**Background**
A public electricity network operator sends tools and spare parts to repair crews in hill country and on islands, where a van can take half a day. It wants an electric VTOL fixed-wing cargo drone and will buy by open tender over several years. Two depot workers will bring it in a van, put it together, load it and launch it.

**Goals**
- Carry 10 kg in the operator's standard case, 280 × 180 × 70 mm.
- Fly for 0.9 h with that load, take-off and landing included.
- Take off and land inside a 4 m square, rotors turning.
- Weigh no more than 25 kg with batteries and without cargo, so that two people can carry it.
- Travel in a van with a load floor 2.6 m long and 1.2 m wide. Whatever has to come off for this must come off and go on by hand, without tools.

**Constraints**
- Load factors: 3.8 g in flight, 2.5 g on landing.
- Outdoor use in rain and full sun.
- Supply below 60 V DC at full charge, since depot staff aren't trained for more.
- All drives must stop on a command from the ground crew, at the aircraft and by radio, even if the flight computer has failed. The control at the aircraft must lie outside the rotor discs.
- 100 aircraft a year. The cost to make one should stay near EUR 15,000, with little money tied up in tooling, because the tender guarantees only the first year.
- The maker is a small workshop for plastic and light-metal parts. It has no lay-up room for composites, and its powder printer takes pieces up to about 600 mm long.

The designer's answer:

I measure x along the left wing, y aft and z up from the ground. I budget 22 kg with batteries, so 32 kg or 314 N at take-off.

**Hover is expensive, so keep it short**

The aircraft could take off with tilting rotors or with separate lift and cruise drives. Four lift units (motor, propeller, controller) weigh 2.9 kg and idle in cruise. Tilting them would save only the 0.7 kg pusher, and would need driven joints that carry each rotor's full thrust. I keep the lift rotors fixed and put a pusher at the tail.

Ideal hover power falls as diameter grows: 600 mm rotors would need 28% more than 770 mm ones. With 770 the rear discs pass 30 mm behind the wing's trailing edge in plan, so I stop there. Four discs need 2.6 kW ideally and perhaps 4.6 kW with losses.

In cruise at 25 m/s the 1.07 m² wing works at a lift coefficient of 314 / (383 × 1.07) = 0.77. At a lift-to-drag ratio of 12, drag is 26 N, or about 1.1 kW from the battery. With some 4.5 minutes of hover the average is 1.4 kW, and 0.9 h takes 1,260 Wh. Two six-cell packs in series, 44.4 V and 32 Ah, hold 1,421 Wh and reach 50.4 V when full. They go in the nose, and the cargo lies over the wing joiners, near the centre of mass.

**What each drive must give**

A lift rotor takes about 0.038 N m per newton. Hover asks 78.5 N and 3.0 N m of a motor rated at 3.5. Its 6 N m peak gives about 155 N, and at 110 rpm/V it draws 69 A through a 100 A controller. Drag torque alone yaws weakly, so the rotors lean 2.5° outward. That adds 635 × sin 2.5° = 28 mm of lever to the 38, if left front and right rear turn clockwise.

The pusher needs about 1,000 W at 5,500 rpm, or 1.7 N m, against 2 rated and 4.2 peak.

With full throw in cruise I estimate hinge moments of 0.4 N m for an aileron, 0.2 for an elevator and 0.4 for the rudder. The aileron servos peak at 2 N m and the tail servos at 1. Servo arms and horns are equally long, so torque passes one to one, less 6% at the rudder, whose hinge is raked. The rudder's 0.4 slightly exceeds the 0.33 its servo can hold all day, but full rudder lasts only moments.

**A light shell without lay-up**

Moulded carbon laminate would be lighter, but we can't make it, and buying it in would eat the cost target. The fuselage halves, lids and wing skins are therefore vacuum-formed ASA, 1.5 mm on the body and 0.9 on the wing, each on one cheap tool. The halves need draft and must meet in a seam, so printed PA12 strips lap the keel, the spine of the tail cone and the wings' leading edges from inside.

ASA is too soft to be the structure. Laser-cut birch plywood gives the shape, 3 mm for most frames and 6 mm for the root and boom ribs. Bought carbon strip takes the bending: spar caps 20 × 2, four fuselage longerons 10 × 1, and 4 × 1 stringers that cut the wing skins into narrow panels. Fairings, tail surfaces and brackets are sintered PA12, which needs no tools at 100 a year.

An aileron is 780 mm long, more than the printer takes, so it is two halves on a carbon dowel. Nylon also grows: 333 mm from the middle hinge to an end one, at 1 in 10,000 per kelvin and 40 K, is 1.3 mm. Only the middle hinge fixes it along the span; the end hinges slide 2 mm each way on wires.

**Joints that open by hand**

The wings slide onto a 35 × 31 carbon joiner. At 3.8 g about 520 N acts 0.79 m outboard of the fuselage's inner wall. That is 410 N m, or 250 MPa in the tube, which good carbon tube takes. A sprung bolt with a thumb slide holds each wing, and a plug with a floating socket connects it as it slides home.

Each rotor arm is a 40 × 37 carbon tube with a turned 6061 spigot, drawn into its socket by an M45 × 1.5 collar. Bolted flanges would be simpler but need tools. Peak thrust on the longer arm gives 155 × 0.47 = 73 N m. If all of it crossed the spigot's O-ring groove, the stress would be 50 MPa, about a fifth of yield. A key on the inboard side stops an arm of the other hand from going on motor up.

The legs are one bent bow of 8 mm 7075 under the belly; the ventral fin is the third foot. The bow takes 84% of the weight, so 330 N a leg at 2.5 g. That is 186 MPa of bending at the bend, and 372 if one foot lands first, or about 390 with the twist from the sweep. 6061 would yield at that.

**Power, wires and the stop**

Plus runs through an anti-spark plug, a 200 A fuse and a solid-state switch to a 60 A fuse for each motor. A button under the nose and a channel of the pilot's receiver each open that switch without a command from the autopilot. Power board and servo regulator branch off ahead of it and stay alive.

The lift motors' 6 mm² leads run through the root plug, behind the spar and inside the boom. Two hoses join the pitot tube to the airspeed sensor. Motors, controllers, servos, propellers and avionics are bought, all but the power board.

**Building and servicing it**

The plywood skeleton is slotted together and wired in the open, then closed between the fuselage halves. Each wing frame is built round its boom and wired before the upper skin goes on. The root fairings are bonded to the fuselage while latched to their own wings, so each pair fits. Batteries and cargo go in under a hatch with two latches. The two deck panels unscrew to reach fuses and bus bar, and seven screws free the rear cover over the avionics.

**Check against the brief**

- Payload: met. The case passes under the arch behind the hatch, and four M4 eyes tie it down. Four rotors at their peak would lift almost twice the weight at 32 kg, but the autopilot's limit of 250 A from the battery holds them to about 1.8 times.
- 0.9 h: to be tested. On paper 11% of the charge is left at 32 kg, but almost none at 35 kg. The autopilot must land while the charge still covers a hover; that reserve has to be worked out, and at 35 kg it leaves less than 0.9 h unless cruise takes less power than I assume.
- 4 m square: to be tested. The aircraft fits, 3.6 m across and 2.5 m from the front discs to the spinner, but only 0.2 m is left at each wing tip, and plain satellite positioning may not hold that on landing. It needs a camera that steers it onto a ground mark, to be tested in wind.
- 25 kg: to be tested. The budget is 22, but nylon and ASA are heavy and the sum of the pieces may reach 25.1, which would miss it. Thrust would then be 1.6 times the loaded weight. So the solid elevators and rudder must be hollow, and the booms' aluminium tubes carbon like the arms, 0.16 kg lighter if their cable holes allow it. To be weighed with the landing camera and heavier leads, which may use up the saving.
- Van: met for the body, 2.27 m from nose to spinner and 1.06 m over the tailplane, with the wing joiner drawn out. The wings, 1.61 m long, and the arms need a rack around it, still to be tried.
- No tools: met for wings and arms. The tailplanes have a screw each but can stay on.
- 3.8 g and 2.5 g: joiner and leg bow hold; the complete wing and landing gear are to be load-tested.
- Rain and sun: to be tested. The bay sheds and drains water but isn't tight, and wing panels may ripple once the sun heats them by 25 to 40 K.
- Below 60 V: met, 50.4 V.
- Stop: met at the button, which is 253 mm clear of the front discs, though a hand must reach in between them. It must move to a wing tip, 0.7 m clear, with more contacts in the root plug. By radio it isn't met with a dead autopilot, since the receiver takes its supply through it; the power board must feed it directly, to be tested.
- Cost: not costed. Formed skins, tool-free nylon and plywood, and stock carbon sections serve it.

Two more weak spots: a pusher blade that points down clears the ground by only 11 mm, so the controller parks the blades level for landing. And the autopilot's 250 A limit lies above the main fuse's 200 A, and a quarter of it above a lift motor's 60 A fuse, so full thrust suits short peaks only. A blown fuse would drop the aircraft, so the main one must be rated above 250 A and a lift motor's above its 69 A peak, with leads to match.

The model that follows has none of these changes yet. The button, receiver supply, fuses, charge reserve and load tests hold up any flight; the landing camera and weight saving hold up delivery.

design.py (build123d, millimetres) builds the pieces and their assembly, and ends with product, the parts list, where each made piece names the folder of its shop programs. Its other words: joins: how the copies of a body hold; cables: drawn only; order: each copy with the way it comes from, and how far; show: about six seconds of the product at work; carries: the load of its use; yearly: how many are made in a year; spec: the ratings, loads, sizes and flows of such a product; tools: tool points with their payload; balances: it walks, flies, swims or balances. Part 1 of 5:

FILE: design.py
"""Lift-plus-cruise VTOL cargo drone, 10 kg payload. x runs along the left wing, y aft, z up."""

import math
from functools import cache

from build123d import *


GLUE, SEAM, PLAY = 0.1, 0.05, 0.15  # bond line on shells; half the gap between two halves; room a side in slots and sleeves
PLY, THICK_PLY, HARD_PLY, TAB = 3, 4, 6, 24
PRINT_WALL, SKID_WALL, TRAILING_EDGE = 1.0, 1.6, 1.2

# Fuselage. Rows: y, half width, belly, spine
HULL = [(-688, 2.5, 329, 334, 2), (-686.5, 6, 326, 337, 2), (-682, 12, 321, 342.5, 2), (-674, 19.5, 314, 349.5, 2.05),
        (-660, 31, 306, 359, 2.1), (-600, 68, 287, 392, 2.2), (-500, 116, 265, 440, 2.2), (-350, 157, 241, 494, 2.2),
        (-200, 175, 222, 522, 2.2), (-50, 179, 209, 529, 2.2), (100, 173, 204, 522, 2.2), (250, 156, 205, 501, 2.2),
        (400, 128, 211, 470, 2.2), (550, 100, 221, 437, 2.2), (700, 76, 235, 407, 2.2), (850, 56, 248, 383, 2.2),
        (1000, 42, 259, 364, 2.2), (1150, 33, 268, 351, 2.15), (1300, 28, 274, 340, 2.1), (1465, 26, 277, 329, 2)]
HULL_WALL, HULL_DRAFT, HULL_SEAM, LINER = 1.5, 1.5, 0.125, 2
TAIL_END, THRUST_Z = HULL[-1][0], 303
HATCH_PLANE = Plane((0, -500, 438)).rotated((2, 0, 0))
COVER_PLANE = Plane((0, 345, 424)).rotated((-10, 0, 0))
HATCH_SPAN, COVER_SPAN, HATCH_GAP = (-40, 698), (0, 488), 0.3  # along their seam planes
COVER_SCREW_YS, COVER_SCREW_RISE, CROWN_SCREW_Y, HATCH_SCREW = (365, 580, 808), 8, 369, (175, 18)  # the hatch's: y, height over the seam
LEDGE, HOOP_LAP, GASKET, GASKET_EDGE = (-10, 15), 13, (5, 1.5), 4  # under the rear cover's edges
INLET_YS, OUTLET_YS, VENT_X, VENT_D = (-630, -610, -590, -570), (730, 750, 770, 790), 18, 10  # ram air in under the nose, out under the pusher's controller
DRAIN_YS, DRAIN_X, DRAIN_D = (-507, -156, -101, 120, 350), 15, 4  # beside the keel, at the belly's lowest point and uphill of each dam
ANTENNA_Y, ANTENNA_D, ANTENNA_H, ANTENNA_LIFT = 270, 68, 7, 1.6
PITOT_Z, PITOT_TIP, PITOT_ROOT, PITOT_D, HOSE_HOLE_Y, HOSE_HOLE_D = 398, -672, -596, 4, -586, 12
SWITCH_Y, SWITCH_D, SWITCH_LENGTH = -545, 12, 18  # arming and stop button under the nose
LEAD_HOLE, GROMMET, STOP_LEAD_X = 8, 1, 22

# Frames and trays
NOSE_FRAME_Y, BAY_FRONT_Y, ARCH_Y, BAY_END_Y, TAIL_FRAME_Y = -499, -148.5, 197.5, 341.5, 833.5
WALL_X, FLOOR_Z, DECK_Z, DECK_WIDTH = 91.5, 248.5, 364, 250
WALL_TAB_Z, FLOOR_TAB_X, TRAY_TAB_X = 305, 45, 45
BATTERY_TRAY_Z, AVIONICS_Z = 303.5, 317.5
BEARER_X, BEARER_DEPTH, BEARER_TAB, BEARER_TAB_Z = 60, 28, 10, 291
AVIONICS_BEARER, BEARER_TOE, BEARER_TAB_PITCH = (22, 8, 50), 2.5, 300  # depth, depth at the ends, length of the tapers; they close in with the tail cone
CONE_FORMERS = [(1020, 28, 277, 348), (1225, 20.5, 289, 334)]  # y; half width, bottom and top of the opening
STRIP_WIDTH, KEEL_START, CONE_END = 24, -640, 1326
LONGERON, LONGERON_ZS = (10, 1), {"upper": (318, 328), "lower": (245, 286)}  # heights at the bay's end and at the tail block
SILL_WIDTH, SILL_OPENING, RAIL_WIDTH, SEAL_WIDTH, SEAL_GAP, SEAL_THICK = 24, 81, 12, 8, 3.5, 5
SILL_START, RAIL_START, ARCH_DEPTH, ARCH_SEAL_THICK = -410, -360, 32, 3
DECK_Y, TIE_X, TIE_REACH, DECK_SCREW_REACH = (BAY_FRONT_Y + BAY_END_Y) / 2, 82, 220, 48
PACK, PACK_Y, PACK_GAP, STRAP, STRAP_PITCH = (76, 210, 105), -320, 4, (25, 1.5), 110
PACK_STOP, PACK_PLAY, STOP_PEG = (132, 18, 22), 1, (45, 10, 8)  # the peg: x, distance from the face, diameter
MAIN_PLUG, MAIN_PLUG_Z, MAIN_LEAD_X, PLUS_X, MINUS_X = (34, 16), 335, 9, 60, -68
BAR, BAR_X, BAR_Y, BRANCH_XS = (104, 20, 2), -27, 30, [-48 + 13 * k for k in range(6)]
CARRIER_H, CARRIER_POST, CARRIER_SCREWS = 7, (8, 25), [(BAR_X + way * 57, BAR_Y) for way in (-1, 1)]
SENSOR_Y, MAIN_FUSE_Y, DRIVE_SWITCH_Y, FUSE_BOX_AT, AIRSPEED_Y = -30, -34, 46, (28, 128), -465
SUPPLY_FUSE_X, BOARD_FUSE_Y, SERVO_FUSE_Y = 17, -12, -28
PILOT_Y, DAMPER_PITCH, DAMPER_H = 412, (58, 94), 10
BOARD, BOARD_Y, BOARD_HOLES, STANDOFF_H = (84, 104, 1.6), 535, (76, 96), 8
BOARD_PLUGS = {"battery": (0, 45), "sensor": (-24, 45), "avionics 1": (-27, -45), "avionics 2": (-9, -45), "servos": (9, -45), "payload": (27, -45)}
TRAY_WINDOW_Y, RADIO_AT, REGULATOR_AT, RECEIVER_AT, PUSHER_ESC_Y = 612, (-38, 665), (2, 665), (38, 665), 742
PAYLOAD_SOCKET_AT = (105, 378)

# Wing: the room inside the skins. Rows: x, leading and trailing edge y, their z, thickness and camber per chord
WING = [(188, -31, 346, 324.5, 306, 0.156, 0.035), (1595, 53, 281, 339, 339, 0.128, 0.035), (1660, 57, 283, 344, 342, 0.123, 0.033),
        (1715, 76, 292, 351, 350, 0.118, 0.03), (1755, 116, 304, 359, 359, 0.114, 0.026), (1785, 205, 316, 368, 368, 0.112, 0.022),
        (1800, 290, 322, 374, 374, 0.14, 0.02)]
WING_STATIONS = [188, 420, 640, 840, 1020, 1170, 1290, 1385, 1460, 1520, 1565, 1595, 1615, 1635, 1655, 1675, 1695, 1712, 1728, 1742, 1755, 1766, 1776, 1785, 1793, 1800]
ROOT_X, SKIN, SKIN_TURN = WING[0][0], 0.9, 2.5  # a skin lies on its tool with the trailing edge along x
FAIRING_X, FAIRING_FLARE, FAIRING_WALL = ROOT_X - 0.4, 9, 2
SPAR_Y, CAP, REAR_WEB_Y = 110, (20, 2), 233.5
RIB_X = {"root": ROOT_X + HARD_PLY / 2, "inner": 400, "inboard boom": 609, "outboard boom": 667, "aileron": 806.5, "servo": 1075, "outer": 1340, "tip": 1595.5}
SPAR_START, SPAR_END = ROOT_X + HARD_PLY, RIB_X["tip"] - PLY / 2
JOINERS = {"main": (86, 336, 35, 31, 609), "rear": (221, 324, 16, 14, 232)}  # y, z, diameter, bore, reach
SLEEVE_WALL, JOINER_PLAY, REAR_SEAT, REAR_SEAT_WALL = 1, 0.1, (17.4, 16.2), 1.4  # the rear joiner's seat is long along the chord
SPAR_BLOCK, WEB_TAB, NOSE_LAP = (40, 36), 20, 0.16  # the lap: share of the chord's square root
STRINGER = (1, 4)
INNER_STRINGERS = [(24, 30), (62, 64), (157, 157), (194, 194), (272, 266), (309, 296)]  # y at both ends of the bay
OUTER_STRINGERS = [(56, 78), *INNER_STRINGERS[2:4]]
ROOT_PLUG, ROOT_PLUG_Y, ROOT_PLUG_Z, ROOT_PLUG_DEPTH, ROOT_PLUG_FLOAT = (40, 18), 187, 328, 19, 1.2
AILERON_Y, AILERON_START, AILERON_JOINT, AILERON_END, AILERON_COVE = 248, 811, 1180, 1591, 5.5
AILERON_HINGES, AILERON_HORN_X, AILERON_ARM = (870, 1203, 1530), 985, 22
HINGE_WIRE, HINGE_FLOAT, WIRE_LAND = (1.2, 24), 2, 14  # an aileron's end hinges: their wire, their float each way, half the solid length round them
AILERON_SERVO_Y, SERVO_WINDOW, SERVO_LEDGE = 170, (52, 60), 7
DOWEL_D, DOWEL_LENGTH, DOWEL_Y = 4, 36, 256

# Quick-release latches of wings and hatch
LATCH, LATCH_BORE, LATCH_DEPTH = (43, 25, 12), 6.2, 39
BOLT_D, BOLT_OUT, BOLT_IN, BOLT_TRAVEL, KNOB_X, KEEPER = 6, 9.5, 32, 6, -11, 5
SPRING_D, SPRING_WIRE, SPRING_FREE, SPRING_POCKET = 4, 0.5, 28, (4.2, 14)
KNOB_PAD, KNOB_STEM, KNOB_FOOT, KNOB_SCREWS = (19, 28, 1.8), 6.5, 2, {"wing": 20, "nose": 30, "arch": 25}
LATCH_NOSE_PITCH, LATCH_SIDE_XS, LATCH_THREAD = 17, (-16, -30), 6
WING_LATCH_Y, WING_LATCH_Z, NOSE_LATCH_Z, ARCH_LATCH_Z = 155, 343, 411, 488
TONGUE, TONGUE_HEAD, TONGUE_BOSS = (12, 4), 17, 7

# Booms
BOOM_X, BOOM_Z, BOOM_D, BOOM_BORE = 638, 335, 40, 37
ROTOR_YS, JOINT_YS, ROTOR_CANT, BLADE_ANGLE = (-530, 740), (-60, 366), 2.5, 45
BOOM_WINDOW_Y, BOOM_WINDOW_D = 165, 22
SADDLE_YS, SADDLE_H, SADDLE_SCREWS = (35, 190), 28, [(y, z) for y in (46, 134) for z in (-10, 10)]
BOOM_DOWEL, BOOM_DOWEL_Y = (4, 16), 46  # through each boom rib into the boom's wall: sets the rotors' cant
BOOM_SCREW_Z, ARM_SCREW_Z, MOUNT_SCREW_Y, SCREW_FIT, HEAD_HOLE = -46, 55, 52, 3.1, 6.4  # a screw on top clocks each bonded fitting in its tube
# Blends of the booms into the wing. Rows as for the fuselage
FRONT_CUFF = [(-24, 21.2, -21.2, 21.2, 2), (-14, 22.4, -21.5, 21.3, 2), (-5, 26, -22, 21.5, 1.9), (6, 29, -22.7, 21.9, 1.9), (30, 28, -23.8, 22.7, 1.9), (70, 24, -23.8, 23.4, 2)]
REAR_CUFF, CUFF_FILLET, CUFF_LIP, FRONT_LIP, CUFF_WALL = (150, 325), 10, 6, (33, 72), 1.2  # the front cuff's lip is half an ellipse in plan
PLUG_D, PLUG_LENGTH, SOCKET_BORE, SPIGOT_D, SPIGOT_BORE, SPIGOT_LENGTH = 36.7, 60, 32, 31.95, 27, 40  # inside the joint
THREAD_D, THREAD_PITCH, THREAD_LENGTH, RELIEF_D, RELIEF = 45, 1.5, 20, 42.6, 4
RING_D, RING, FLANGE_D, FLANGE = 46, 3, 43, 5
COLLAR_D, COLLAR_LENGTH, COLLAR_BORE, COLLAR_GAP = 49, 42, 40.4, 0.5
BRAKE_GROOVE_D, BRAKE_GROOVE_Z = 42.4, 15  # inside the collar
GROOVE_D, GROOVE_WIDTH, GROOVE_Z = 29.6, 2.15, -17
CLOCK_D, CLOCK_LENGTH, CLOCK_HOLE, CLOCK_ZS, KEYWAY_WIDTH = 3, 6, 3.03, (-30, BOOM_SCREW_Z), 3.1  # one pin keys the arm, one the receptacle
ARM_PLUG_DEPTH, SOCKET_STOP, SPIGOT_STOP, MOUNT_CORNER = 18, (29, 3), (24, 8), 7.5  # the inserts' shoulders: bore, length
MOUNT_D, MOUNT_NOSE, MOUNT_SHOULDER, MOUNT_DISC, MOUNT_TOP, MOUNT_SLAB, MOUNT_CHEEK, MOUNT_CHANNEL = 54, -24, 36, 6, 21.5, 5, 4, 34
ESC, ESC_FLANGE, ESC_END, ESC_SCREW_X, ESC_SCREW_YS = (32, 64, 16), (50, 46, 2), 22, 21, (-17, 12)
# Motor pod about the boom's axis. Rows as for the fuselage, y from the motor toward the wing
POD = [(-102, 2.5, -2.2, 2, 2), (-100.8, 6, -5, 4.6, 2), (-94, 14, -12, 10.5, 2.1), (-82, 22, -19, 15.5, 2.2), (-60, 30, -26, 19.5, 2.3),
       (-30, 35.5, -30.5, 21, 2.4), (0, 37, -31.5, 21, 2.4), (30, 34.5, -31, 21.1, 2.4), (52, 28, -27, 21.2, 2.2),
       (70, 23, -22.8, 21.4, 2.05), (86, 21.45, -21.45, 21.45, 2)]
POD_WALL, POD_WINDOW = 1.2, (45, 72)

# Motors: bell diameter, height, stator diameter, stack, shaft, bearing diameter and width, bolt circle of four M4
LIFT_MOTOR, PUSHER_MOTOR = (84, 28, 78, 18, 12, 21, 5, 35), (58, 52, 50, 34, 8, 19, 6, 30)
LIFT_RADIUS, LIFT_HUB, PROP_BORE, PROP_CIRCLE, CLAMP_PLATE = 385, (36, 10), 10, 23, (32, 2)
PUSHER_RADIUS, PUSHER_HUB, PUSHER_STUD, PUSHER_ANGLE = 292, (36, 16), 32, 3  # 23 inch
# Blade of the lift propeller. Rows: radius, leading edge ahead and above, chord, angle, thickness
BLADE = [(14, 10, 0, 20, 0, 9), (30, 13, 1, 27, 5, 8.5), (48, 14, 3, 35, 13, 7.5), (75, 17, 5, 58, 20, 6.5), (105, 18, 5.5, 69, 20, 6),
         (150, 18, 5, 59, 15, 5), (220, 15, 3.5, 40, 11, 3.8), (290, 11, 2.2, 28, 8, 2.8), (350, 8, 1.2, 18, 7, 2),
         (378, 5, 0.8, 11, 6, 1.5), (385, 2, 0.4, 5, 6, 1.2)]
FIREWALL_D, FIREWALL, SKIRT_D, SKIRT_BORE, SKIRT, FIREWALL_HOLE = 52, 4, 45, 38, 14, 20
SPINNER_LENGTH = 64

# Tail. Rows: place along the span, leading and trailing edge y, thickness
TAILPLANE_Z = 308
TAILPLANE = [(10, 1200, 1451, 18), (42, 1226, 1451, 18), (100, 1258, 1450, 17.5), (160, 1273, 1449, 16.5), (300, 1288, 1447, 14.5),
             (456, 1301, 1445, 12), (485, 1314, 1446, 10.5), (505, 1336, 1448, 8.5), (520, 1368, 1451, 6), (528, 1402, 1454, 4), (532, 1436, 1457, 2)]
FIN = [(322, 1168, 1447, 15), (347, 1211, 1435, 14), (373, 1253, 1424, 12.5), (400, 1282, 1425, 11), (423, 1304, 1433, 9.5),
       (445, 1329, 1446, 8), (465, 1360, 1460, 6), (478, 1396, 1471, 4), (485, 1442, 1477, 2)]
VENTRAL = [(12, 1354, 1487, 12), (54, 1301, 1464, 13), (103, 1227, 1438, 14.5), (154, 1133, 1411, 16), (196, 1028, 1392, 17),
           (226, 925, 1383, 17.5), (255, 790, 1379, 18), (285, 640, 1378, 18)]
ELEVATOR_Y, ELEVATOR_START, ELEVATOR_END, ELEVATOR_HINGES = 1402, 46, 470, (95, 260, 430)
ELEVATOR_SERVO, TAIL_ARM, HINGE_GAP, BEVEL = (66, 1294, TAILPLANE_Z), 16, 0.5, 29
RUDDER_TOP, RUDDER_RAKE, RUDDER_HINGES, RUDDER_SERVO = (0, 1293, 271), 20, (70, 230), (0, 1089, 240)
TAIL_ROD, TAIL_PIN = (1340, 10, 152), (1380, 4, 50)  # y, diameter, reach
TAIL_SCREW_X, TAIL_SCREW_SEAT = 138, 6.6  # near the rod's end, where it is hardly bent
WING_SERVO, WING_SERVO_AXIS, WING_SERVO_LUGS, WING_SERVO_LEAD = (30, 10, 32), 7, [(10.8, -10), (-26.8, -10)], -15
SERVO_CASE, SERVO_AXIS, SERVO_UP, SERVO_DOWN, SERVO_EARS, SERVO_HOLES = (40.4, 20), 10.1, 10, 26.7, (54.5, 2.5), (49.5, 10)
ARM_LIFT, ARM_THICK, BALL_WIDTH, HORN_THICK, LINK_LENGTH, PUSHROD_D, PUSHROD_GRIP = 3, 3, 6, 4, 16, 3, 8
HINGE_D, HINGE_LEAF, HINGE_NOTCH, HINGE_BLOCK = 3, 22, (5.2, 7.6), (7, 20, 10)  # the block: its nose, its flange
FIN_FOOT, FIN_FILLET = [(835, 5), (870, 14), (920, 17), (1230, 17), (1275, 14)], 11  # y, half width

# Landing gear: one bow under the belly
BOW_Y, BOW_Z, BOW_THICK, BOW_WIDTH, BOW_FLAT, BOW_RADIUS, BOW_ANGLE = -62, 197, 8, 40, 58, 48, 40
LEG_LENGTH, LEG_SWEEP, LEG_TIP, LEG_TOE, BOW_PAD, BOW_BOLTS = 274, 78, 26, 24, (88, 56), (56, 40)
FOOT_H, FOOT_D = 3, 20

BASE = (Align.CENTER, Align.CENTER, Align.MIN)
CUT, KEEP = Mode.SUBTRACT, Mode.INTERSECT
X, Y, Z = Vector(1, 0, 0), Vector(0, 1, 0), Vector(0, 0, 1)
STEPS = [k / 12 for k in range(13)]


# ---------------------------------------------------------------- features and places

def block(x0, x1, y0, y1, z0, z1, mode=Mode.ADD):
    with Locations(((x0 + x1) / 2, (y0 + y1) / 2, (z0 + z1) / 2)):
        Box(abs(x1 - x0), abs(y1 - y0), abs(z1 - z0), mode=mode)


def rod(start, way, d, length, mode=Mode.ADD):
    with Locations(Plane(start, z_dir=way)):
        Cylinder(d / 2, length, align=BASE, mode=mode)


def bore(start, way, d, length):
    rod(start, way, d, length, CUT)


def drilled(start, way, d, depth):
    """A blind hole that ends in the point of a 118 degree drill."""
    bore(start, way, d, depth)
    with Locations(Plane(Vector(start) + Vector(way) * depth, z_dir=way)):
        Cone(d / 2, 0, 0.3 * d, align=BASE, mode=CUT)


def tapped(start, way, d, core, thread, depth):
    drilled(start, way, core, depth)
    bore(start, way, d, thread)


def window(u0, u1, v0, v1, radius=0):
    """A cut-out in the open sketch."""
    with Locations(((u0 + u1) / 2, (v0 + v1) / 2)):
        if radius:
            RectangleRounded(abs(u1 - u0), abs(v1 - v0), radius, mode=CUT)
        else:
            Rectangle(abs(u1 - u0), abs(v1 - v0), mode=CUT)


def slots(places, width, height):
    with Locations(*places):
        Rectangle(width + 2 * PLAY, height + 2 * PLAY, mode=CUT)


def holes(places, d):
    with Locations(*places):
        Circle(d / 2, mode=CUT)


def outline(points, mode=Mode.ADD):
    """A polygon in the open sketch, whichever way round its corners are given."""
    area = sum(a[0] * b[1] - a[1] * b[0] for a, b in zip(points, [*points[1:], points[0]]))
    Polygon(*(points if area > 0 else points[::-1]), align=None, mode=mode)


def curve(points):
    return Edge.make_spline([Vector(p) for p in points], parameters=[k / (len(points) - 1) for k in range(len(points))])


def closed(*runs):
    """A wire of splines, joined end to start by straight lines."""
    runs, edges = [[Vector(p) for p in run] for run in runs], []
    for run, following in zip(runs, [*runs[1:], runs[0]]):
        edges += [curve(run)] if len(run) > 1 else []
        edges += [Edge.make_line(run[-1], following[0])] if (run[-1] - following[0]).length > 1e-6 else []
    return Wire(edges)


def flat_face(*runs):
    face = Face(closed(*runs))
    return face if face.normal_at().Z > 0 else -face


def plate(sketch, thick=PLY):
    with BuildPart() as part:
        extrude(sketch.sketch, amount=thick / 2, both=True)
    return part.part


def turned(profile, plane=Plane.XZ, axis=Axis.Z, mode=Mode.ADD):
    with BuildSketch(plane) as section:
        outline(profile)
    revolve(section.sketch, axis, mode=mode)


def other_hand(piece):
    with BuildPart() as part:
        add(piece.mirror(Plane.YZ))
    return part.part


def through(rows, x):
    """The row at x, on smooth curves that never overshoot the given rows."""
    steps = [b[0] - a[0] for a, b in zip(rows, rows[1:])]
    rates = [[(v - u) / h for u, v in zip(a, b)] for a, b, h in zip(rows, rows[1:], steps)]
    k = max([0] + [i for i in range(len(steps)) if rows[i][0] <= x])

    def slope(i):
        if i in (0, len(steps)) or (i == 1 and rows is WING):  # the wing is straight out to its tip curve
            return rates[max(i - 1, 0)]
        return [2 * p * q / (p + q) if p * q > 0 else 0 for p, q in zip(rates[i - 1], rates[i])]

    t, h = (x - rows[k][0]) / steps[k], steps[k]
    return [(1 + 2 * t) * (1 - t) ** 2 * a + t * (1 - t) ** 2 * h * p + t * t * (3 - 2 * t) * b + t * t * (t - 1) * h * q
            for a, b, p, q in zip(rows[k], rows[k + 1], slope(k), slope(k + 1))]


def stations(rows, step):
    places = [rows[0][0]]
    for a, b in zip(rows, rows[1:]):
        count = math.ceil((b[0] - a[0]) / step)
        places += [a[0] + (b[0] - a[0]) * (k + 1) / count for k in range(count)]
    return places


def spread(a, b, count):
    return [a + (b - a) * k / (count - 1) for k in range(count)]


def grid(width, length, x=0, y=0):
    return [(x + i * width / 2, y + j * length / 2) for i in (1, -1) for j in (1, -1)]


def bolt_circle(d):
    return grid(d / math.sqrt(2), d / math.sqrt(2))


def at(origin, z=Z, x=None):
    return Plane(origin, x_dir=x, z_dir=z).location


def flip(v):
    v = Vector(v)
    return Vector(-v.X, v.Y, v.Z)


def pair(place, flat=False):
    """A place on the left and its image on the right, for a piece symmetric about its xz plane (flat: its xy plane)."""
    p = Plane(place)
    return [place, at(flip(p.origin), flip(p.z_dir) * (-1 if flat else 1), flip(p.x_dir))]


def pairs(places):
    return [pair(p)[side] for side in (0, 1) for p in places]


def point(place, x=0, y=0, z=0):
    return (place * Pos(x, y, z)).position


# ---------------------------------------------------------------- outer shapes

def oval_point(rows, y, angle, inset=0):
    """On the fuselage or a pod, at an angle up from its widest line."""
    _, *sizes, n = through(rows, y)
    before, after = through(rows, y - 0.1)[1:4], through(rows, y + 0.1)[1:4]
    half, z0, z1 = (v - way * inset * min(math.hypot(1, (b - a) / 0.2), 1.5) for v, way, a, b in zip(sizes, (1, -1, 1), before, after))
    mid, lean = ((z0 + z1) / 2, math.tan(math.radians(HULL_DRAFT))) if rows is HULL else (0, 0)
    c, s = math.cos(math.radians(angle)), math.sin(math.radians(angle))
    r = (abs(c) ** n + abs(s) ** n) ** (-1 / n)
    return Vector(half * r * c, y, mid + ((z1 - mid if s > 0 else mid - z0) - lean * half * r * c) * r * s)


def oval_side(rows, y, inset=0):
    return [oval_point(rows, y, angle, inset) for angle in spread(-90, 90, 19)]


def beside_keel(y, x, inset=0):
    """On the belly, about x from the seam."""
    return oval_point(HULL, y, -math.degrees(math.acos(x / (through(HULL, y)[1] - inset))), inset)


def oval_body(rows, inset, step):
    """With an inset: the room inside, closed at the nose and open at the far end."""
    places = [y for y in stations(rows, step) if inset <= 0 or y >= rows[0][0] + inset * (1 if inset <= HULL_WALL else 2) - 0.01]
    places[-1] += 2 * bool(inset)
    sides = [oval_side(rows, y, inset) for y in places]
    return Solid.make_loft([closed(side, [flip(p) for p in side[::-1]]) for side in sides])


@cache
def hull(inset=0):
    return oval_body(HULL, inset, 55)


def hull_at(y, z, inset=0):
    """The point of the fuselage's left side at y and z."""
    low, high = -90, 90
    for _ in range(20):
        middle = (low + high) / 2
        low, high = (middle, high) if oval_point(HULL, y, middle, inset).Z < z else (low, middle)
    return oval_point(HULL, y, low, inset)


def hull_normal(p):
    return (hull_at(p.Y + 1, p.Z) - hull_at(p.Y - 1, p.Z)).cross(hull_at(p.Y, p.Z + 1) - hull_at(p.Y, p.Z - 1)).normalized()


def spine(y):
    return through(HULL, y)[3]


def belly(y):
    return through(HULL, y)[2]


def on_belly(x, y):
    """A frame beside the keel, z square to it and inward."""
    return at((x, y, belly(y)), (0, belly(y - 0.5) - belly(y + 0.5), 1), X)


def on_spine(y):
    """A frame on the fuselage's back, z outward."""
    return at((0, y, spine(y)), (0, spine(y - 0.5) - spine(y + 0.5), 1), X)


def height_on(plane, y):
    return plane.origin.Z + (y - plane.origin.Y) * plane.y_dir.Z / plane.y_dir.Y


def naca(s):
    """Half the thickness of a four-digit section one thick, at s squared of the chord."""
    return 5 * (0.2969 * s - 0.126 * s ** 2 - 0.3516 * s ** 4 + 0.2843 * s ** 6 - 0.1036 * s ** 8)


def wing_point(x, s, side, grow=0):
    """On the upper (side 1) or lower (-1) skin's inner face; grow moves it outward."""
    _, le, te, z_le, z_te, thick, camber = through(WING, x)
    sweep = math.hypot(1, through(WING, x + 0.5)[1] - through(WING, x - 0.5)[1])
    u, chord = s * s, te - le
    return Vector(x, le + chord * u - grow * min(sweep, 4) * (1 - s) ** 4,
                  z_le + (z_te - z_le) * u + chord * (4 * camber * u * (1 - u) + side * thick * naca(s)) + side * (SEAM + grow))


def wing_z(x, y, side, grow=0):
    _, le, te, *_ = through(WING, x)
    return wing_point(x, math.sqrt(min(max((y - le) / (te - le), 0), 1)), side, grow).Z


def foil_body(rows, place, wall=0, end=None, aft=None):
    """A symmetric tail surface; place turns span, y and offset into a point. With a wall: its room, out to end and back to aft(span)."""
    wires = []
    for span in stations(rows, 30):
        if wall and span > end:
            break
        _, le, te, thick = through(rows, span)
        first, last = (0.27, math.sqrt(min((aft(span) - le) / (te - le), 0.8))) if wall else (0, 1)
        side = [(le + (te - le) * s * s, thick * naca(s) + (TRAILING_EDGE / 2) * s * s - wall) for s in spread(first, last, 13)]
        wires.append(closed([place(span, y, t) for y, t in side], [place(span, y, -t) for y, t in side[::-1]]))
    return Solid.make_loft(wires)


def level(span, y, offset):
    return Vector(span, y, TAILPLANE_Z + offset)


def upright(span, y, offset):
    return Vector(offset, y, span)


# ---------------------------------------------------------------- places that pieces share

def aileron_axis(x):
    ends = [Vector(e, AILERON_Y, (wing_z(e, AILERON_Y, 1) + wing_z(e, AILERON_Y, -1)) / 2) for e in (AILERON_START, AILERON_END)]
    return ends[0] + (ends[1] - ends[0]) * ((x - AILERON_START) / (AILERON_END - AILERON_START))


def cap_z(x, side):
    """The middle of a straight spar cap that just clears its skin."""
    a, b = (wing_z(e, SPAR_Y, side) for e in (SPAR_START, SPAR_END))
    line = lambda u: a + (b - a) * (u - SPAR_START) / (SPAR_END - SPAR_START)
    room = min(side * (wing_z(u, SPAR_Y + v, side) - line(u)) for u in spread(SPAR_START, SPAR_END, 7) for v in (-CAP[0] / 2, CAP[0] / 2))
    return line(x) + side * (room - GLUE / 2 - CAP[1] / 2)


# Hinge frames: z along the hinge, x aft
AILERON_WAY = (aileron_axis(AILERON_END) - aileron_axis(AILERON_START)).normalized()
AILERON_UP = AILERON_WAY.cross(Y)
RUDDER_WAY = Vector(0, math.sin(math.radians(RUDDER_RAKE)), -math.cos(math.radians(RUDDER_RAKE)))
RUDDER_FRAME = at(RUDDER_TOP, RUDDER_WAY, X.cross(RUDDER_WAY))
ELEVATOR_FRAME = at((0, ELEVATOR_Y, TAILPLANE_Z), X, Y)
AILERON_HINGE_PLACES = [at(aileron_axis(x), AILERON_WAY, Y) for x in AILERON_HINGES]
# Nylon grows with heat and the wing hardly does: only the middle hinge locates an aileron, the end ones slide on wires
FIXED_HINGE_PLACE, SLIDING_HINGE_PLACES = AILERON_HINGE_PLACES[1], AILERON_HINGE_PLACES[::2]
ELEVATOR_HINGE_PLACES = [ELEVATOR_FRAME * Pos(0, 0, x) for x in ELEVATOR_HINGES]
RUDDER_HINGE_PLACES = [RUDDER_FRAME * Pos(0, 0, d) for d in RUDDER_HINGES]

# Servo frames: z along the output, on the case's top
BALL_LIFT = ARM_LIFT + ARM_THICK + BALL_WIDTH / 2
SERVO_BAY_X = SERVO_DOWN + 3 - SERVO_WINDOW[0] / 2  # the bay's middle, from the servo's ears
_ears = AILERON_HORN_X + BALL_LIFT + SERVO_UP
_corners = [Vector(u, v, wing_z(_ears + SERVO_BAY_X + u, AILERON_SERVO_Y + v, -1)) for u, v in grid(*(w + 4 * SERVO_LEDGE for w in SERVO_WINDOW))]
_normal = AILERON_WAY.cross(_corners[0] - _corners[1]).normalized()
SERVO_BAY = at((_ears + SERVO_BAY_X, AILERON_SERVO_Y, max(p.dot(_normal) for p in _corners) / _normal.Z + GLUE / 2), _normal, AILERON_WAY)
AILERON_SERVO = at(point(SERVO_BAY, -SERVO_BAY_X - SERVO_UP, SERVO_AXIS - SERVO_CASE[0] / 2, SERVO_CASE[1] / 2 + 0.5), -AILERON_WAY, -Plane(SERVO_BAY).y_dir)
ELEVATOR_SERVO_PLACE, RUDDER_SERVO_PLACE = at(ELEVATOR_SERVO, -X, -Y), at(RUDDER_SERVO, Z, -Y)


def linkage(servo, arm_way, arm, on_hinge, hinge_way):
    """Frames of the servo arm, of the ball on it, and of the ball on the horn, which stands over the hinge."""
    axis, centre = Plane(servo).z_dir, point(servo, z=BALL_LIFT)
    foot = Vector(on_hinge) + hinge_way * ((centre - Vector(on_hinge)).dot(axis) / hinge_way.dot(axis))
    return at(servo.position, axis, arm_way), at(centre + arm_way * arm, axis, Y), at(foot + arm_way * arm, axis, Y)


AILERON_LINK = linkage(AILERON_SERVO, -AILERON_UP, AILERON_ARM, aileron_axis(AILERON_START), AILERON_WAY)
ELEVATOR_LINK = linkage(ELEVATOR_SERVO_PLACE, Z, TAIL_ARM, ELEVATOR_FRAME.position, X)
RUDDER_LINK = linkage(RUDDER_SERVO_PLACE, X, TAIL_ARM, RUDDER_TOP, RUDDER_WAY)

# Latch frames: x along the bolt, z toward the knob
WING_LATCH = at((SPAR_START + LATCH[1] / 2, WING_LATCH_Y, WING_LATCH_Z), Z, Y)
NOSE_LATCH, ARCH_LATCH = at((0, NOSE_FRAME_Y - PLY / 2, NOSE_LATCH_Z), Z, Y), at((0, ARCH_Y + PLY / 2, ARCH_LATCH_Z), Z, -Y)
KNOB_MIDDLE, KNOB_HOLE, KNOB_SLOT = KNOB_X - BOLT_TRAVEL / 2, KNOB_STEM + BOLT_TRAVEL + 1, (BOLT_TRAVEL - 0.4, KNOB_STEM + 0.4)
KNOB_SEATS = {name: length - BOLT_D / 2 + 0.5 for name, length in KNOB_SCREWS.items()}
SPRING_SEAT, SPRING_TIP = LATCH_DEPTH + 0.6, BOLT_IN - SPRING_POCKET[1]  # in the drill's point, and on the floor of the bolt's pocket
TONGUE_Y = WING_LATCH_Y + KEEPER + TONGUE[1] / 2
WING_LATCH_SCREWS = [(WING_LATCH_Y + x, WING_LATCH_Z) for x in LATCH_SIDE_XS]

ANTENNA_PLACE, CROWN_SCREW = on_spine(ANTENNA_Y), on_spine(CROWN_SCREW_Y) * Pos(0, 0, 0.15)
SWITCH_PLACE = on_belly(0, SWITCH_Y)
RUDDER_LEAD_Y = RUDDER_SERVO[1] - WING_SERVO_LEAD
TAIL_LEAD_Y = ELEVATOR_SERVO[1] - WING_SERVO_LEAD
FIREWALL_WAYS = [Vector(u, 0, v).normalized() for u, v in grid(1, 1)]
FIREWALL_SCREW_CENTRE, FIREWALL_SEATS = Vector(0, TAIL_END - SKIRT / 2, THRUST_Z), (26.22, 25.9) * 2  # the shell's radius under each head
BOW_BOLT_PLACES = grid(*BOW_BOLTS, y=BOW_Y)
FLOOR_TOP, TRAY_TOP, BATTERY_TRAY_TOP = FLOOR_Z + PLY / 2, AVIONICS_Z + PLY / 2, BATTERY_TRAY_Z + PLY / 2
DECK_BOTTOM = DECK_Z - THICK_PLY / 2
INSIDE, STRIP_INSIDE = HULL_WALL + GLUE, HULL_WALL + GLUE + PRINT_WALL
COVER_BAY = (BAY_END_Y + PLY / 2 + GLUE, TAIL_FRAME_Y - PLY / 2 - GLUE)

# The left boom is turned by the rotors' cant; its joints have z outward and x toward the fuselage
CANT = Vector(math.sin(math.radians(ROTOR_CANT)), 0, math.cos(math.radians(ROTOR_CANT)))
INBOARD = CANT.cross(Y)
LEFT_JOINTS = [at((BOOM_X, y, BOOM_Z), outward, INBOARD) for y, outward in zip(JOINT_YS, (-Y, Y))]
BOOM_DOWEL_ZS = {name: BOOM_Z + way * (BOOM_D + BOOM_BORE) / 4 * INBOARD.Z for name, way in (("inboard boom", 1), ("outboard boom", -1))}


@cache
def cover_screws():
    """Frames on the left side of the rear cover, z outward."""
    seats = [hull_at(y, height_on(COVER_PLANE, y) + COVER_SCREW_RISE) for y in COVER_SCREW_YS]
    return [at(p, hull_normal(p)) for p in seats]


def cover_seats():
    return [*pairs(cover_screws()), CROWN_SCREW]


@cache
def hatch_screw():
    """A frame on the hatch's left rear corner, z outward."""
    seat = hull_at(HATCH_SCREW[0], height_on(HATCH_PLANE, HATCH_SCREW[0]) + HATCH_SCREW[1])
    return at(seat, hull_normal(seat))


def hull_holes():
    """The drilled holes of the left half: a point outside, the way in, diameter, depth."""
    top = [(point(NOSE_LATCH, KNOB_MIDDLE).Y, KNOB_HOLE), (point(ARCH_LATCH, KNOB_MIDDLE).Y, KNOB_HOLE), (ANTENNA_Y, LEAD_HOLE), (HOSE_HOLE_Y, HOSE_HOLE_D)]
    tail = [(TAIL_ROD[0], TAIL_ROD[1] + 0.5), (TAIL_PIN[0], TAIL_PIN[1] + 0.5), (TAIL_LEAD_Y, LEAD_HOLE)]
    below = [(SWITCH_PLACE, SWITCH_D + 0.1), *((on_belly(VENT_X, y), VENT_D) for y in INLET_YS + OUTLET_YS), *((on_belly(DRAIN_X, y), DRAIN_D) for y in DRAIN_YS)]
    return [*((Vector(0, y, spine(y) + 5), -Z, d, 14) for y, d in top),
            (Vector(0, RUDDER_LEAD_Y, belly(RUDDER_LEAD_Y) - 2), Z, LEAD_HOLE, 8),
            *((point(place, z=-2), Plane(place).z_dir, d, 10) for place, d in below),
            *((Vector(x, y, belly(y)), Z, 4.5, 10) for x, y in BOW_BOLT_PLACES if x > 0),
            *((hull_at(y, TAILPLANE_Z) + X * 2, -X, d, 7) for y, d in tail),
            *((FIREWALL_SCREW_CENTRE + way * (FIREWALL_D / 2 + 2), -way, 3.4, 7) for way in FIREWALL_WAYS if way.X > 0)]


# ---------------------------------------------------------------- fuselage shells

def hull_openings():
    """Seen from the side (y, z): hatch, rear cover, joiner holes and root plug."""
    with BuildSketch() as openings:
        for plane, (start, end) in ((HATCH_PLANE, HATCH_SPAN), (COVER_PLANE, COVER_SPAN)):
            corners = [(start - HATCH_GAP, -HATCH_GAP), (end + HATCH_GAP, -HATCH_GAP), (end + HATCH_GAP, 110), (start - HATCH_GAP, 110)]
            outline([tuple(plane.from_local_coords((0, u, v)))[1:] for u, v in corners])
        for y, z, d, *_ in JOINERS.values():
            with Locations((y, z)):
                Circle(d / 2 + SLEEVE_WALL + 0.5)
        with Locations((ROOT_PLUG_Y, ROOT_PLUG_Z)):
            RectangleRounded(ROOT_PLUG[0] + 4, ROOT_PLUG[1] + 4, 4)
    return openings.sketch


@cache
def hull_shell():
    return hull().cut(hull(HULL_WALL))


@cache
def make_fuselage_left():
    with BuildPart() as half:
        add(hull_shell())
        block(HULL_SEAM, 200, -700, TAIL_END - GLUE, 150, 600, KEEP)
        extrude(Plane.YZ * hull_openings(), amount=200, both=True, mode=CUT)
        for hole in hull_holes():
            bore(*hole)
    return half.part


def make_fuselage_right():
    return other_hand(make_fuselage_left())


def screw_holes(plane, seats):
    seats = [Plane(plane.location.inverse() * seat) for seat in seats]
    return [(seat.origin + seat.z_dir, -seat.z_dir, 3.4, 5) for seat in seats]


def hatch_holes():
    return screw_holes(HATCH_PLANE, pair(hatch_screw()))


def rear_cover_holes():
    return screw_holes(COVER_PLANE, cover_seats())


def make_hatch():
    with BuildPart() as hatch:
        add(hull_shell().moved(HATCH_PLANE.location.inverse()))
        block(-200, 200, *HATCH_SPAN, HATCH_GAP, 200, KEEP)
        for hole in hatch_holes():
            bore(*hole)
    return hatch.part


def make_rear_cover():
    with BuildPart() as cover:
        add(hull_shell().moved(COVER_PLANE.location.inverse()))
        block(-200, 200, *COVER_SPAN, HATCH_GAP, 200, KEEP)
        for hole in rear_cover_holes():
            bore(*hole)
    return cover.part


def cover_liner(x, span, heights, seats):
    """Laps under an edge of the rear cover, between its two frames, with blind bosses for the cover's inserts."""
    with BuildPart() as liner:
        with Locations(COVER_PLANE):
            block(x, 200, *span, *heights)
        block(-200, 200, *COVER_BAY, 150, 600, KEEP)
        add(hull(INSIDE + LINER), mode=CUT)
        for seat in map(Plane, seats):
            rod(seat.origin, -seat.z_dir, 9, 10.5)
        add(hull(INSIDE), mode=KEEP)
        for seat in map(Plane, seats):
            bore(seat.origin, -seat.z_dir, 4, 9)
    return liner.part


@cache
def make_cover_ledge_left():
    return cover_liner(10, (-20, COVER_SPAN[1] + 20), LEDGE, cover_screws())


def make_cover_ledge_right():
    return other_hand(make_cover_ledge_left())


GASKET_YS = {"front": COVER_SPAN[0] + GASKET_EDGE, "rear": COVER_SPAN[1] - GASKET_EDGE - GASKET[0]}


def gasket_band(end, room, foot):
    with BuildPart() as band:
        with Locations(COVER_PLANE):
            block(-200, 200, GASKET_YS[end] - room, GASKET_YS[end] + GASKET[0] + room, foot, 100)
        add(hull(STRIP_INSIDE), mode=CUT)
        add(hull(STRIP_INSIDE - GASKET[1]), mode=KEEP)
    return band.part


def cover_hoop(end, span, seats):
    """Closes the seam across the crown; the rain runs down the gasket and out over the ledges."""
    with BuildPart() as hoop:
        add(cover_liner(-200, span, (LEDGE[1] + GLUE, 100), seats))
        add(gasket_band(end, 0.5, LEDGE[1] - 1), mode=CUT)
    return hoop.part


def make_front_cover_hoop():
    return cover_hoop("front", (-20, COVER_SPAN[0] + HOOP_LAP), [CROWN_SCREW])


def make_rear_cover_hoop():
    return cover_hoop("rear", (COVER_SPAN[1] - HOOP_LAP, COVER_SPAN[1] + 20), [])


def seam_strip(start, end, heights=(150, 310), openings=()):
    """Laps the butt seam of the two halves from inside, 12 on each."""
    with BuildPart() as strip:
        block(-STRIP_WIDTH / 2, STRIP_WIDTH / 2, start + GLUE, end - GLUE, *heights)
        add(hull(STRIP_INSIDE), mode=CUT)
        add(hull(INSIDE), mode=KEEP)
        for hole in openings:
            bore(*hole)
    return strip.part


LEG_BLOCK_REACH = BOW_PAD[1] / 2 + 4


def make_nose_keel():
    return seam_strip(KEEL_START, BOW_Y - LEG_BLOCK_REACH, openings=[(SWITCH_PLACE.position, Plane(SWITCH_PLACE).z_dir, SWITCH_D + 0.3, 8)])


def make_bay_keel():
    return seam_strip(BOW_Y + LEG_BLOCK_REACH, BAY_END_Y)


def make_rear_keel():
    return seam_strip(BAY_END_Y, TAIL_FRAME_Y)


def make_tail_keel():
    return seam_strip(TAIL_FRAME_Y, CONE_END, openings=[((0, RUDDER_LEAD_Y, belly(RUDDER_LEAD_Y)), Z, LEAD_HOLE, 8)])


def make_spine_strip():
    return seam_strip(TAIL_FRAME_Y + PLY / 2, CONE_END, (315, 600))


def longeron_frame(name, y):
    """On the middle of a left longeron's outer face: x across it, y inward, z aft."""
    front, back = LONGERON_ZS[name]
    middle = hull_at(y, front + (back - front) * (y - COVER_BAY[0]) / (CONE_END - COVER_BAY[0]), INSIDE)
    normal = hull_normal(middle)
    reach = LONGERON[0] / 2 * abs(normal.X) / math.hypot(normal.X, normal.Z)
    low, high = (hull_at(y, middle.Z + way * reach, INSIDE) for way in (-1, 1))
    return Plane((low + high) / 2, low - high, Y)


def make_longeron(name):
    """A carbon strip bedded on the shell from the cargo bay to the tail block."""
    frames = [longeron_frame(name, y) for y in spread(COVER_BAY[0], CONE_END - GLUE, 15)]
    corners = [(-LONGERON[0] / 2, 0), (LONGERON[0] / 2, 0), (LONGERON[0] / 2, LONGERON[1]), (-LONGERON[0] / 2, LONGERON[1])]
    with BuildPart() as strip:
        add(Solid.make_loft([Wire.make_polygon([frame.from_local_coords(c) for c in corners]) for frame in frames]))
    return strip.part


def fairing_section(x):
    """The wing's root section, flaring where it nears the fuselage."""
    sides = []
    for side in (1, -1):
        run = []
        for s in STEPS:
            p = wing_point(ROOT_X, s, side, SKIN)
            near = (FAIRING_X - x) / (FAIRING_X - hull_at(p.Y, p.Z).X + 3)
            flare = FAIRING_FLARE * 1.6 * near ** 3 / (0.6 + near ** 3)
            run.append(Vector(x, p.Y + flare * (s ** 6 - (1 - s) ** 4), p.Z + side * flare * (1 - (1 - s) ** 6) * (1 - 0.8 * s ** 6)))
        sides.append(run)
    return closed(sides[0], sides[1][::-1])


def rib_outline(x, inset, first, last):
    """The wing's inner section (y, z) between two shares of the chord's square root."""
    runs = [[tuple(wing_point(x, s, side, -inset))[1:] for s in spread(first, last, 13)] for side in (1, -1)]
    return flat_face(runs[0], runs[1][::-1])


@cache
def make_root_fairing_left():
    with BuildSketch() as pocket:
        add(rib_outline(ROOT_X, FAIRING_WALL - SKIN, 0.08, 0.96))
        for y, z, d, *_ in JOINERS.values():
            holes([(y, z)], d + 2 * SLEEVE_WALL + 4)
        window(ROOT_PLUG_Y - ROOT_PLUG[0] / 2 - 2, ROOT_PLUG_Y + ROOT_PLUG[0] / 2 + 2, ROOT_PLUG_Z - ROOT_PLUG[1] / 2 - 2, ROOT_PLUG_Z + ROOT_PLUG[1] / 2 + 2)
    with BuildPart() as fairing:
        add(Solid.make_loft([fairing_section(FAIRING_X - d) for d in (0, 4, 8, 13, 19, 26, 34, 43, 53, 64)]))
        extrude(Plane.YZ.offset(FAIRING_X - FAIRING_WALL) * pocket.sketch, amount=80, dir=-X, mode=CUT)
        block(FAIRING_X - TONGUE_BOSS, FAIRING_X - 1, TONGUE_Y - 5, TONGUE_Y + 5, WING_LATCH_Z - 10, WING_LATCH_Z + 10.5)
        add(hull(-GLUE), mode=CUT)
        for y, z, d, *_ in JOINERS.values():
            bore((FAIRING_X, y, z), -X, d + 2 * (SLEEVE_WALL + PLAY), 60)
        with BuildSketch(Plane.YZ.offset(FAIRING_X)):
            with Locations((ROOT_PLUG_Y, ROOT_PLUG_Z)):
                Rectangle(ROOT_PLUG[0] + 2 * PLAY, ROOT_PLUG[1] + 2 * PLAY)
            with Locations((TONGUE_Y, WING_LATCH_Z)):
                Rectangle(TONGUE[1] + 2 * PLAY, TONGUE[0] + 2 * PLAY)
            with Locations(*WING_LATCH_SCREWS):
                Circle(HEAD_HOLE / 2 + 0.5)
        extrude(amount=-40, mode=CUT)
    return fairing.part


def make_root_fairing_right():
    return other_hand(make_root_fairing_left())


def make_tail_block():
    """A liner in the tail cone, with cross tubes for the tailplane's rod and pin and a seat for the firewall's skirt."""
    seat = TAIL_END - SKIRT - 2
    with BuildPart() as liner:
        block(-40, 40, CONE_END, seat, 260, 350)
        add(hull(HULL_WALL + GLUE + LINER), mode=CUT)
        block(-40, 40, seat, TAIL_END - GLUE, 260, 350)
        for y, d, _ in (TAIL_ROD, TAIL_PIN):
            rod((-39, y, TAILPLANE_Z), X, d + 4, 78)
        add(hull(HULL_WALL + GLUE), mode=KEEP)
        bore((0, seat - 4, THRUST_Z), Y, SKIRT_D + 0.2, SKIRT + 8)
        for y, d, _ in (TAIL_ROD, TAIL_PIN):
            bore((-40, y, TAILPLANE_Z), X, d + 0.2, 80)
        for way in FIREWALL_WAYS:
            bore(FIREWALL_SCREW_CENTRE, way, 3.4, FIREWALL_D)
    return liner.part


def make_antenna_base():
    with BuildPart() as base:
        with Locations(ANTENNA_PLACE):
            rod((0, 0, ANTENNA_LIFT), -Z, ANTENNA_D + 2, 14)
        add(hull(-GLUE), mode=CUT)
        bore(point(ANTENNA_PLACE, z=-5), Z, LEAD_HOLE + 2, 10)
    return base.part


def make_pitot_holder():
    """A blister on the nose that holds the tube and covers the two hoses' way in."""
    with BuildPart() as holder:
        with BuildSketch(Plane.XY.offset(PITOT_Z)):
            with BuildLine():
                nose = Spline((3.2, PITOT_ROOT - 16), (6.4, PITOT_ROOT - 6), (8, PITOT_ROOT + 10), (7, PITOT_ROOT + 38))
                Polyline(nose @ 1, (0, PITOT_ROOT + 38), (0, PITOT_ROOT - 16), nose @ 0)
            make_face()
        revolve(axis=Axis((0, 0, PITOT_Z), Y))
        add(hull(-GLUE), mode=CUT)
        bore((0, PITOT_ROOT - 16, PITOT_Z), Y, PITOT_D + 0.2, 16)
        bore((0, PITOT_ROOT, PITOT_Z), Y, PITOT_D + 2.4, 24)
    return holder.part


def make_hatch_keeper():
    """Bonded under the hatch's nose; the front latch shoots into it."""
    face = NOSE_LATCH.position.Y + KEEPER
    with BuildPart() as keeper:
        block(-12, 12, face, face + 4, NOSE_LATCH_Z - 7, 470)
        block(-12, 12, face, face + 22, spine(face) - 5, 470)
        add(hull(HULL_WALL + GLUE), mode=KEEP)
        bore((0, face, NOSE_LATCH_Z), Y, BOLT_D + 0.4, 4)
    return keeper.part


@cache
def make_hatch_corner_left():
    """Ties the hatch's end former, on which the latch pulls, to the rail and the shell."""
    seat = Plane(hatch_screw())
    with BuildPart() as corner:
        with Locations(HATCH_PLANE):
            block(0, 200, *HATCH_SPAN, RAIL_TOP + 0.05, HATCH_SCREW[1] + 9)
        block(0, 200, HATCH_SCREW[0] - 8, FORMER_YS[1] - PLY / 2 - 0.05, 150, 600, KEEP)
        with Locations(seat):
            block(-50, 50, -50, 50, -10, 5, KEEP)
        add(hull(INSIDE), mode=KEEP)
        bore(seat.origin, -seat.z_dir, 2.3, 12)
    return corner.part


def make_hatch_corner_right():
    return other_hand(make_hatch_corner_left())


# ---------------------------------------------------------------- plywood skeleton of the fuselage

def narrow_face(y):
    return min(y - PLY / 2, y + PLY / 2, key=lambda v: through(HULL, v)[1])


def frame_outline(y, inset=0):
    """The fuselage's inner section (x, z) that a frame at y just fills."""
    side = [(p.X, p.Z) for p in oval_side(HULL, narrow_face(y), INSIDE + inset)]
    return flat_face(side, [(-x, z) for x, z in side[::-1]])


def strip_notch(y, side=-1):
    """In the open sketch: room for the keel's strip (side -1) or the spine's (1)."""
    middle = (belly(y) + spine(y)) / 2
    with BuildSketch(mode=Mode.PRIVATE) as notch:
        with Locations((0, middle + side * 100)):
            Rectangle(STRIP_WIDTH + 2 * PLAY, 200)
        add(frame_outline(y, PRINT_WALL + GLUE / 2), mode=CUT)
    add(notch.sketch, mode=CUT)


def longeron_notches(y):
    half, depth = LONGERON[0] / 2 + PLAY, LONGERON[1] + GLUE / 2
    for name in LONGERON_ZS:
        corners = [longeron_frame(name, narrow_face(y)).from_local_coords(c) for c in ((-half - 6, depth - 4), (-half, depth), (half, depth), (half + 6, depth - 4))]
        for side in (1, -1):
            outline([(side * p.X, p.Z) for p in corners], CUT)


def box_slots():
    slots([(x, WALL_TAB_Z) for x in (-WALL_X, WALL_X)], PLY, TAB)
    slots([(x, FLOOR_Z) for x in (-FLOOR_TAB_X, FLOOR_TAB_X)], TAB, PLY)


def tray_slots():
    slots([(x, BATTERY_TRAY_Z) for x in (-TRAY_TAB_X, TRAY_TAB_X)], TAB, PLY)
    slots([(x, BEARER_TAB_Z) for x in (-BEARER_X, BEARER_X)], PLY, BEARER_TAB)


def latch_holes(z):
    holes([(0, z)], BOLT_D + 0.6)
    holes([(x, z) for x in (-LATCH_NOSE_PITCH / 2, LATCH_NOSE_PITCH / 2)], 3.4)

def make_nose_frame():
    with BuildSketch() as frame:
        add(frame_outline(NOSE_FRAME_Y))
        window(-70, 70, BATTERY_TRAY_TOP + 10, 398, 28)
        tray_slots()
        latch_holes(NOSE_LATCH_Z)
        holes([(x, BATTERY_TRAY_Z - 8) for x in (0, STOP_LEAD_X)], LEAD_HOLE)
        strip_notch(NOSE_FRAME_Y)
    return plate(frame)


SILL_TOP = -SEAL_GAP / 2


def make_bay_front_frame():
    top = height_on(HATCH_PLANE, BAY_FRONT_Y - PLY / 2) + SILL_TOP - PLY - 0.05
    with BuildSketch() as frame:
        add(frame_outline(BAY_FRONT_Y))
        window(-200, 200, top, 600)
        window(-DECK_WIDTH / 2, DECK_WIDTH / 2, DECK_Z + 22, 600, 25)
        for side in (1, -1):
            window(side * 28, side * 80, BATTERY_TRAY_TOP + 8, DECK_BOTTOM - 12, 10)
            window(side * 104, side * 148, 305, DECK_Z + 8, 18)
        window(10 - BEARER_X, BEARER_X - 10, FLOOR_TOP + 10, BATTERY_TRAY_Z - 11, 14)
        box_slots()
        tray_slots()
        slots([(0, MAIN_PLUG_Z)], *MAIN_PLUG)
        strip_notch(BAY_FRONT_Y)
    return plate(frame)


def make_arch_frame():
    with BuildSketch() as frame:
        add(frame_outline(ARCH_Y))
        add(frame_outline(ARCH_Y, ARCH_DEPTH), mode=CUT)
        window(-200, 200, 150, DECK_Z + 8)
        latch_holes(ARCH_LATCH_Z)
    return plate(frame)


def make_bay_end_frame():
    with BuildSketch() as frame:
        add(frame_outline(BAY_END_Y))
        window(-78, 78, DECK_Z + 8, 448, 34)
        window(-80, 80, TRAY_TOP + 8, DECK_BOTTOM - 5, 10)
        window(-78, 78, FLOOR_TOP + 6, AVIONICS_Z - 10, 10)
        box_slots()
        slots([(x, AVIONICS_Z) for x in (-TRAY_TAB_X, TRAY_TAB_X)], TAB, PLY)
        holes([PAYLOAD_SOCKET_AT], 12.3)
        strip_notch(BAY_END_Y)
    return plate(frame)


def make_tail_frame():
    with BuildSketch() as frame:
        add(frame_outline(TAIL_FRAME_Y))
        window(-32, 32, TRAY_TOP + 6, 364, 18)
        window(-32, 32, 268, AVIONICS_Z - 6, 14)
        slots([(0, AVIONICS_Z)], TAB, PLY)
        strip_notch(TAIL_FRAME_Y)
        longeron_notches(TAIL_FRAME_Y)
    return plate(frame)


def cone_former(y, half, bottom, top):
    """Over a rib of the ventral fin, whose side loads it spreads round the tail cone."""
    with BuildSketch() as former:
        add(frame_outline(y))
        window(-half, half, bottom, top, half - 3)
        for side in (1, -1):
            strip_notch(y, side)
        longeron_notches(y)
    return plate(former)


def make_front_cone_former():
    return cone_former(*CONE_FORMERS[0])


def make_rear_cone_former():
    return cone_former(*CONE_FORMERS[1])


def tabs(places, width=TAB, height=2 * PLY):
    with Locations(*places):
        Rectangle(width, height)


def make_bay_wall():
    """Seen from the side (y, z); it carries the joiner sleeves and the cargo deck."""
    front, back = BAY_FRONT_Y + PLY / 2, BAY_END_Y - PLY / 2
    with BuildSketch() as wall:
        outline([(front, FLOOR_Z - PLY / 2), (back, FLOOR_Z - PLY / 2), (back, DECK_BOTTOM), (front, DECK_BOTTOM)])
        tabs([(front, WALL_TAB_Z), (back, WALL_TAB_Z)], 2 * PLY, TAB)
        for y, z, d, *_ in JOINERS.values():
            holes([(y, z)], d + 2 * (SLEEVE_WALL + PLAY))
        window(FUSE_BOX_AT[1] - 12, ROOT_PLUG_Y + 12, FLOOR_TOP + 7, 290, 8)
        window(ROOT_PLUG_Y - 30, ROOT_PLUG_Y + 20, 318, 348, 8)
        for start, end in ((-105, -40), (-20, 45), (250, 298)):
            window(start, end, 272, 338, 18)
    return plate(wall)


def make_belly_floor():
    front, back, half = BAY_FRONT_Y + PLY / 2, BAY_END_Y - PLY / 2, WALL_X - PLY / 2
    with BuildSketch() as floor:
        outline([(-half, front), (half, front), (half, back), (-half, back)])
        tabs([(x, y) for x in (-FLOOR_TAB_X, FLOOR_TAB_X) for y in (front, back)])
        holes(BOW_BOLT_PLACES, 5)
        holes(CARRIER_SCREWS, 3.4)
        window(-68, 68, ROOT_PLUG_Y + 18, back - 22, 20)
        window(-68, 26, BAR_Y + 28, FUSE_BOX_AT[1] - 34, 15)
    return plate(floor)


def make_cargo_deck():
    """One of two closed panels; they come out through the hatch to reach fuses and bus bar. Origin at the bay's middle."""
    length = (BAY_END_Y - BAY_FRONT_Y - PLY) / 2 - 1
    with BuildSketch() as deck:
        with Locations((0, length / 2 + 0.3)):
            RectangleRounded(DECK_WIDTH, length, 12)
        holes([(x, y) for x in (-TIE_X, TIE_X) for y in (DECK_SCREW_REACH, TIE_REACH)], 4.5)
    return plate(deck, THICK_PLY)


def make_tray_bearer():
    """Seen from the side (y, z): carries the battery tray from frame to frame; the straps pass through its notches."""
    front, back, top = NOSE_FRAME_Y + PLY / 2, BAY_FRONT_Y - PLY / 2, BATTERY_TRAY_Z - PLY / 2
    with BuildSketch() as bearer:
        outline([(front, top - 18), (front + 60, top - BEARER_DEPTH), (back, top - BEARER_DEPTH), (back, top), (front, top)])
        tabs([(front, BEARER_TAB_Z), (back, BEARER_TAB_Z)], 2 * PLY, BEARER_TAB)
        slots([(PACK_Y + y, top) for y in (-STRAP_PITCH / 2, STRAP_PITCH / 2)], STRAP[0] + 2, 2 * STRAP[1] + 1)
    return plate(bearer)


def make_battery_tray():
    front, back = NOSE_FRAME_Y + PLY / 2, BAY_FRONT_Y - PLY / 2
    with BuildSketch() as tray:
        outline([(-88, front), (88, front), (98, back), (-98, back)])
        tabs([(x, y) for x in (-TRAY_TAB_X, TRAY_TAB_X) for y in (front, back)])
        slots(grid(2 * PACK[0] + PACK_GAP + PLY, STRAP_PITCH, y=PACK_Y), PLY, STRAP[0])
        holes([(x, PACK_Y) for x in (-40, 40)], 46)
        holes(grid(2 * STOP_PEG[0], PACK[1] + 2 * (PACK_PLAY + STOP_PEG[1]), y=PACK_Y), STOP_PEG[2] + 2 * PLAY)
    return plate(tray)


def make_battery_stop():
    """One ahead of the packs and one behind, pegged and bonded to the tray: 620 N at 9 g is 1 MPa in the bond. Its face is y = 0."""
    width, foot, height = PACK_STOP
    with BuildPart() as stop:
        with BuildSketch(Plane.YZ):
            outline([(0, 0), (foot, 0), (foot, 1.5), (2, 1.5), (2, height), (1, height), (0, height - 3)])
        extrude(amount=width / 2, both=True)
        with BuildSketch(*(Plane.YZ.offset(x) for x in spread(2 - width / 2, width / 2 - 2, 5))):
            outline([(1, 1), (foot, 1), (2, height - 2), (1, height - 2)])
        extrude(amount=1, both=True)
        for side in (1, -1):
            rod((side * STOP_PEG[0], STOP_PEG[1], 0), -Z, STOP_PEG[2], PLY)
    return stop.part


DAMPERS = grid(*DAMPER_PITCH, y=PILOT_Y)
BOARD_POSTS = grid(*BOARD_HOLES, y=BOARD_Y)
PUSHER_ESC = at((0, PUSHER_ESC_Y, TRAY_TOP + ESC_FLANGE[2] - MOUNT_CHEEK), Z, -X)
ESC_HOLES = [(x, y) for y in ESC_SCREW_YS for x in (-ESC_SCREW_X, ESC_SCREW_X)]
TRAY_SPAN, BEARER_SLOPE = TAIL_FRAME_Y - BAY_END_Y - PLY, math.tan(math.radians(BEARER_TOE))
BEARER_LINES = [Pos(side * (BEARER_X - BEARER_SLOPE * TRAY_SPAN / 2), (BAY_END_Y + TAIL_FRAME_Y) / 2) * Rot(0, 0, side * BEARER_TOE) for side in (1, -1)]
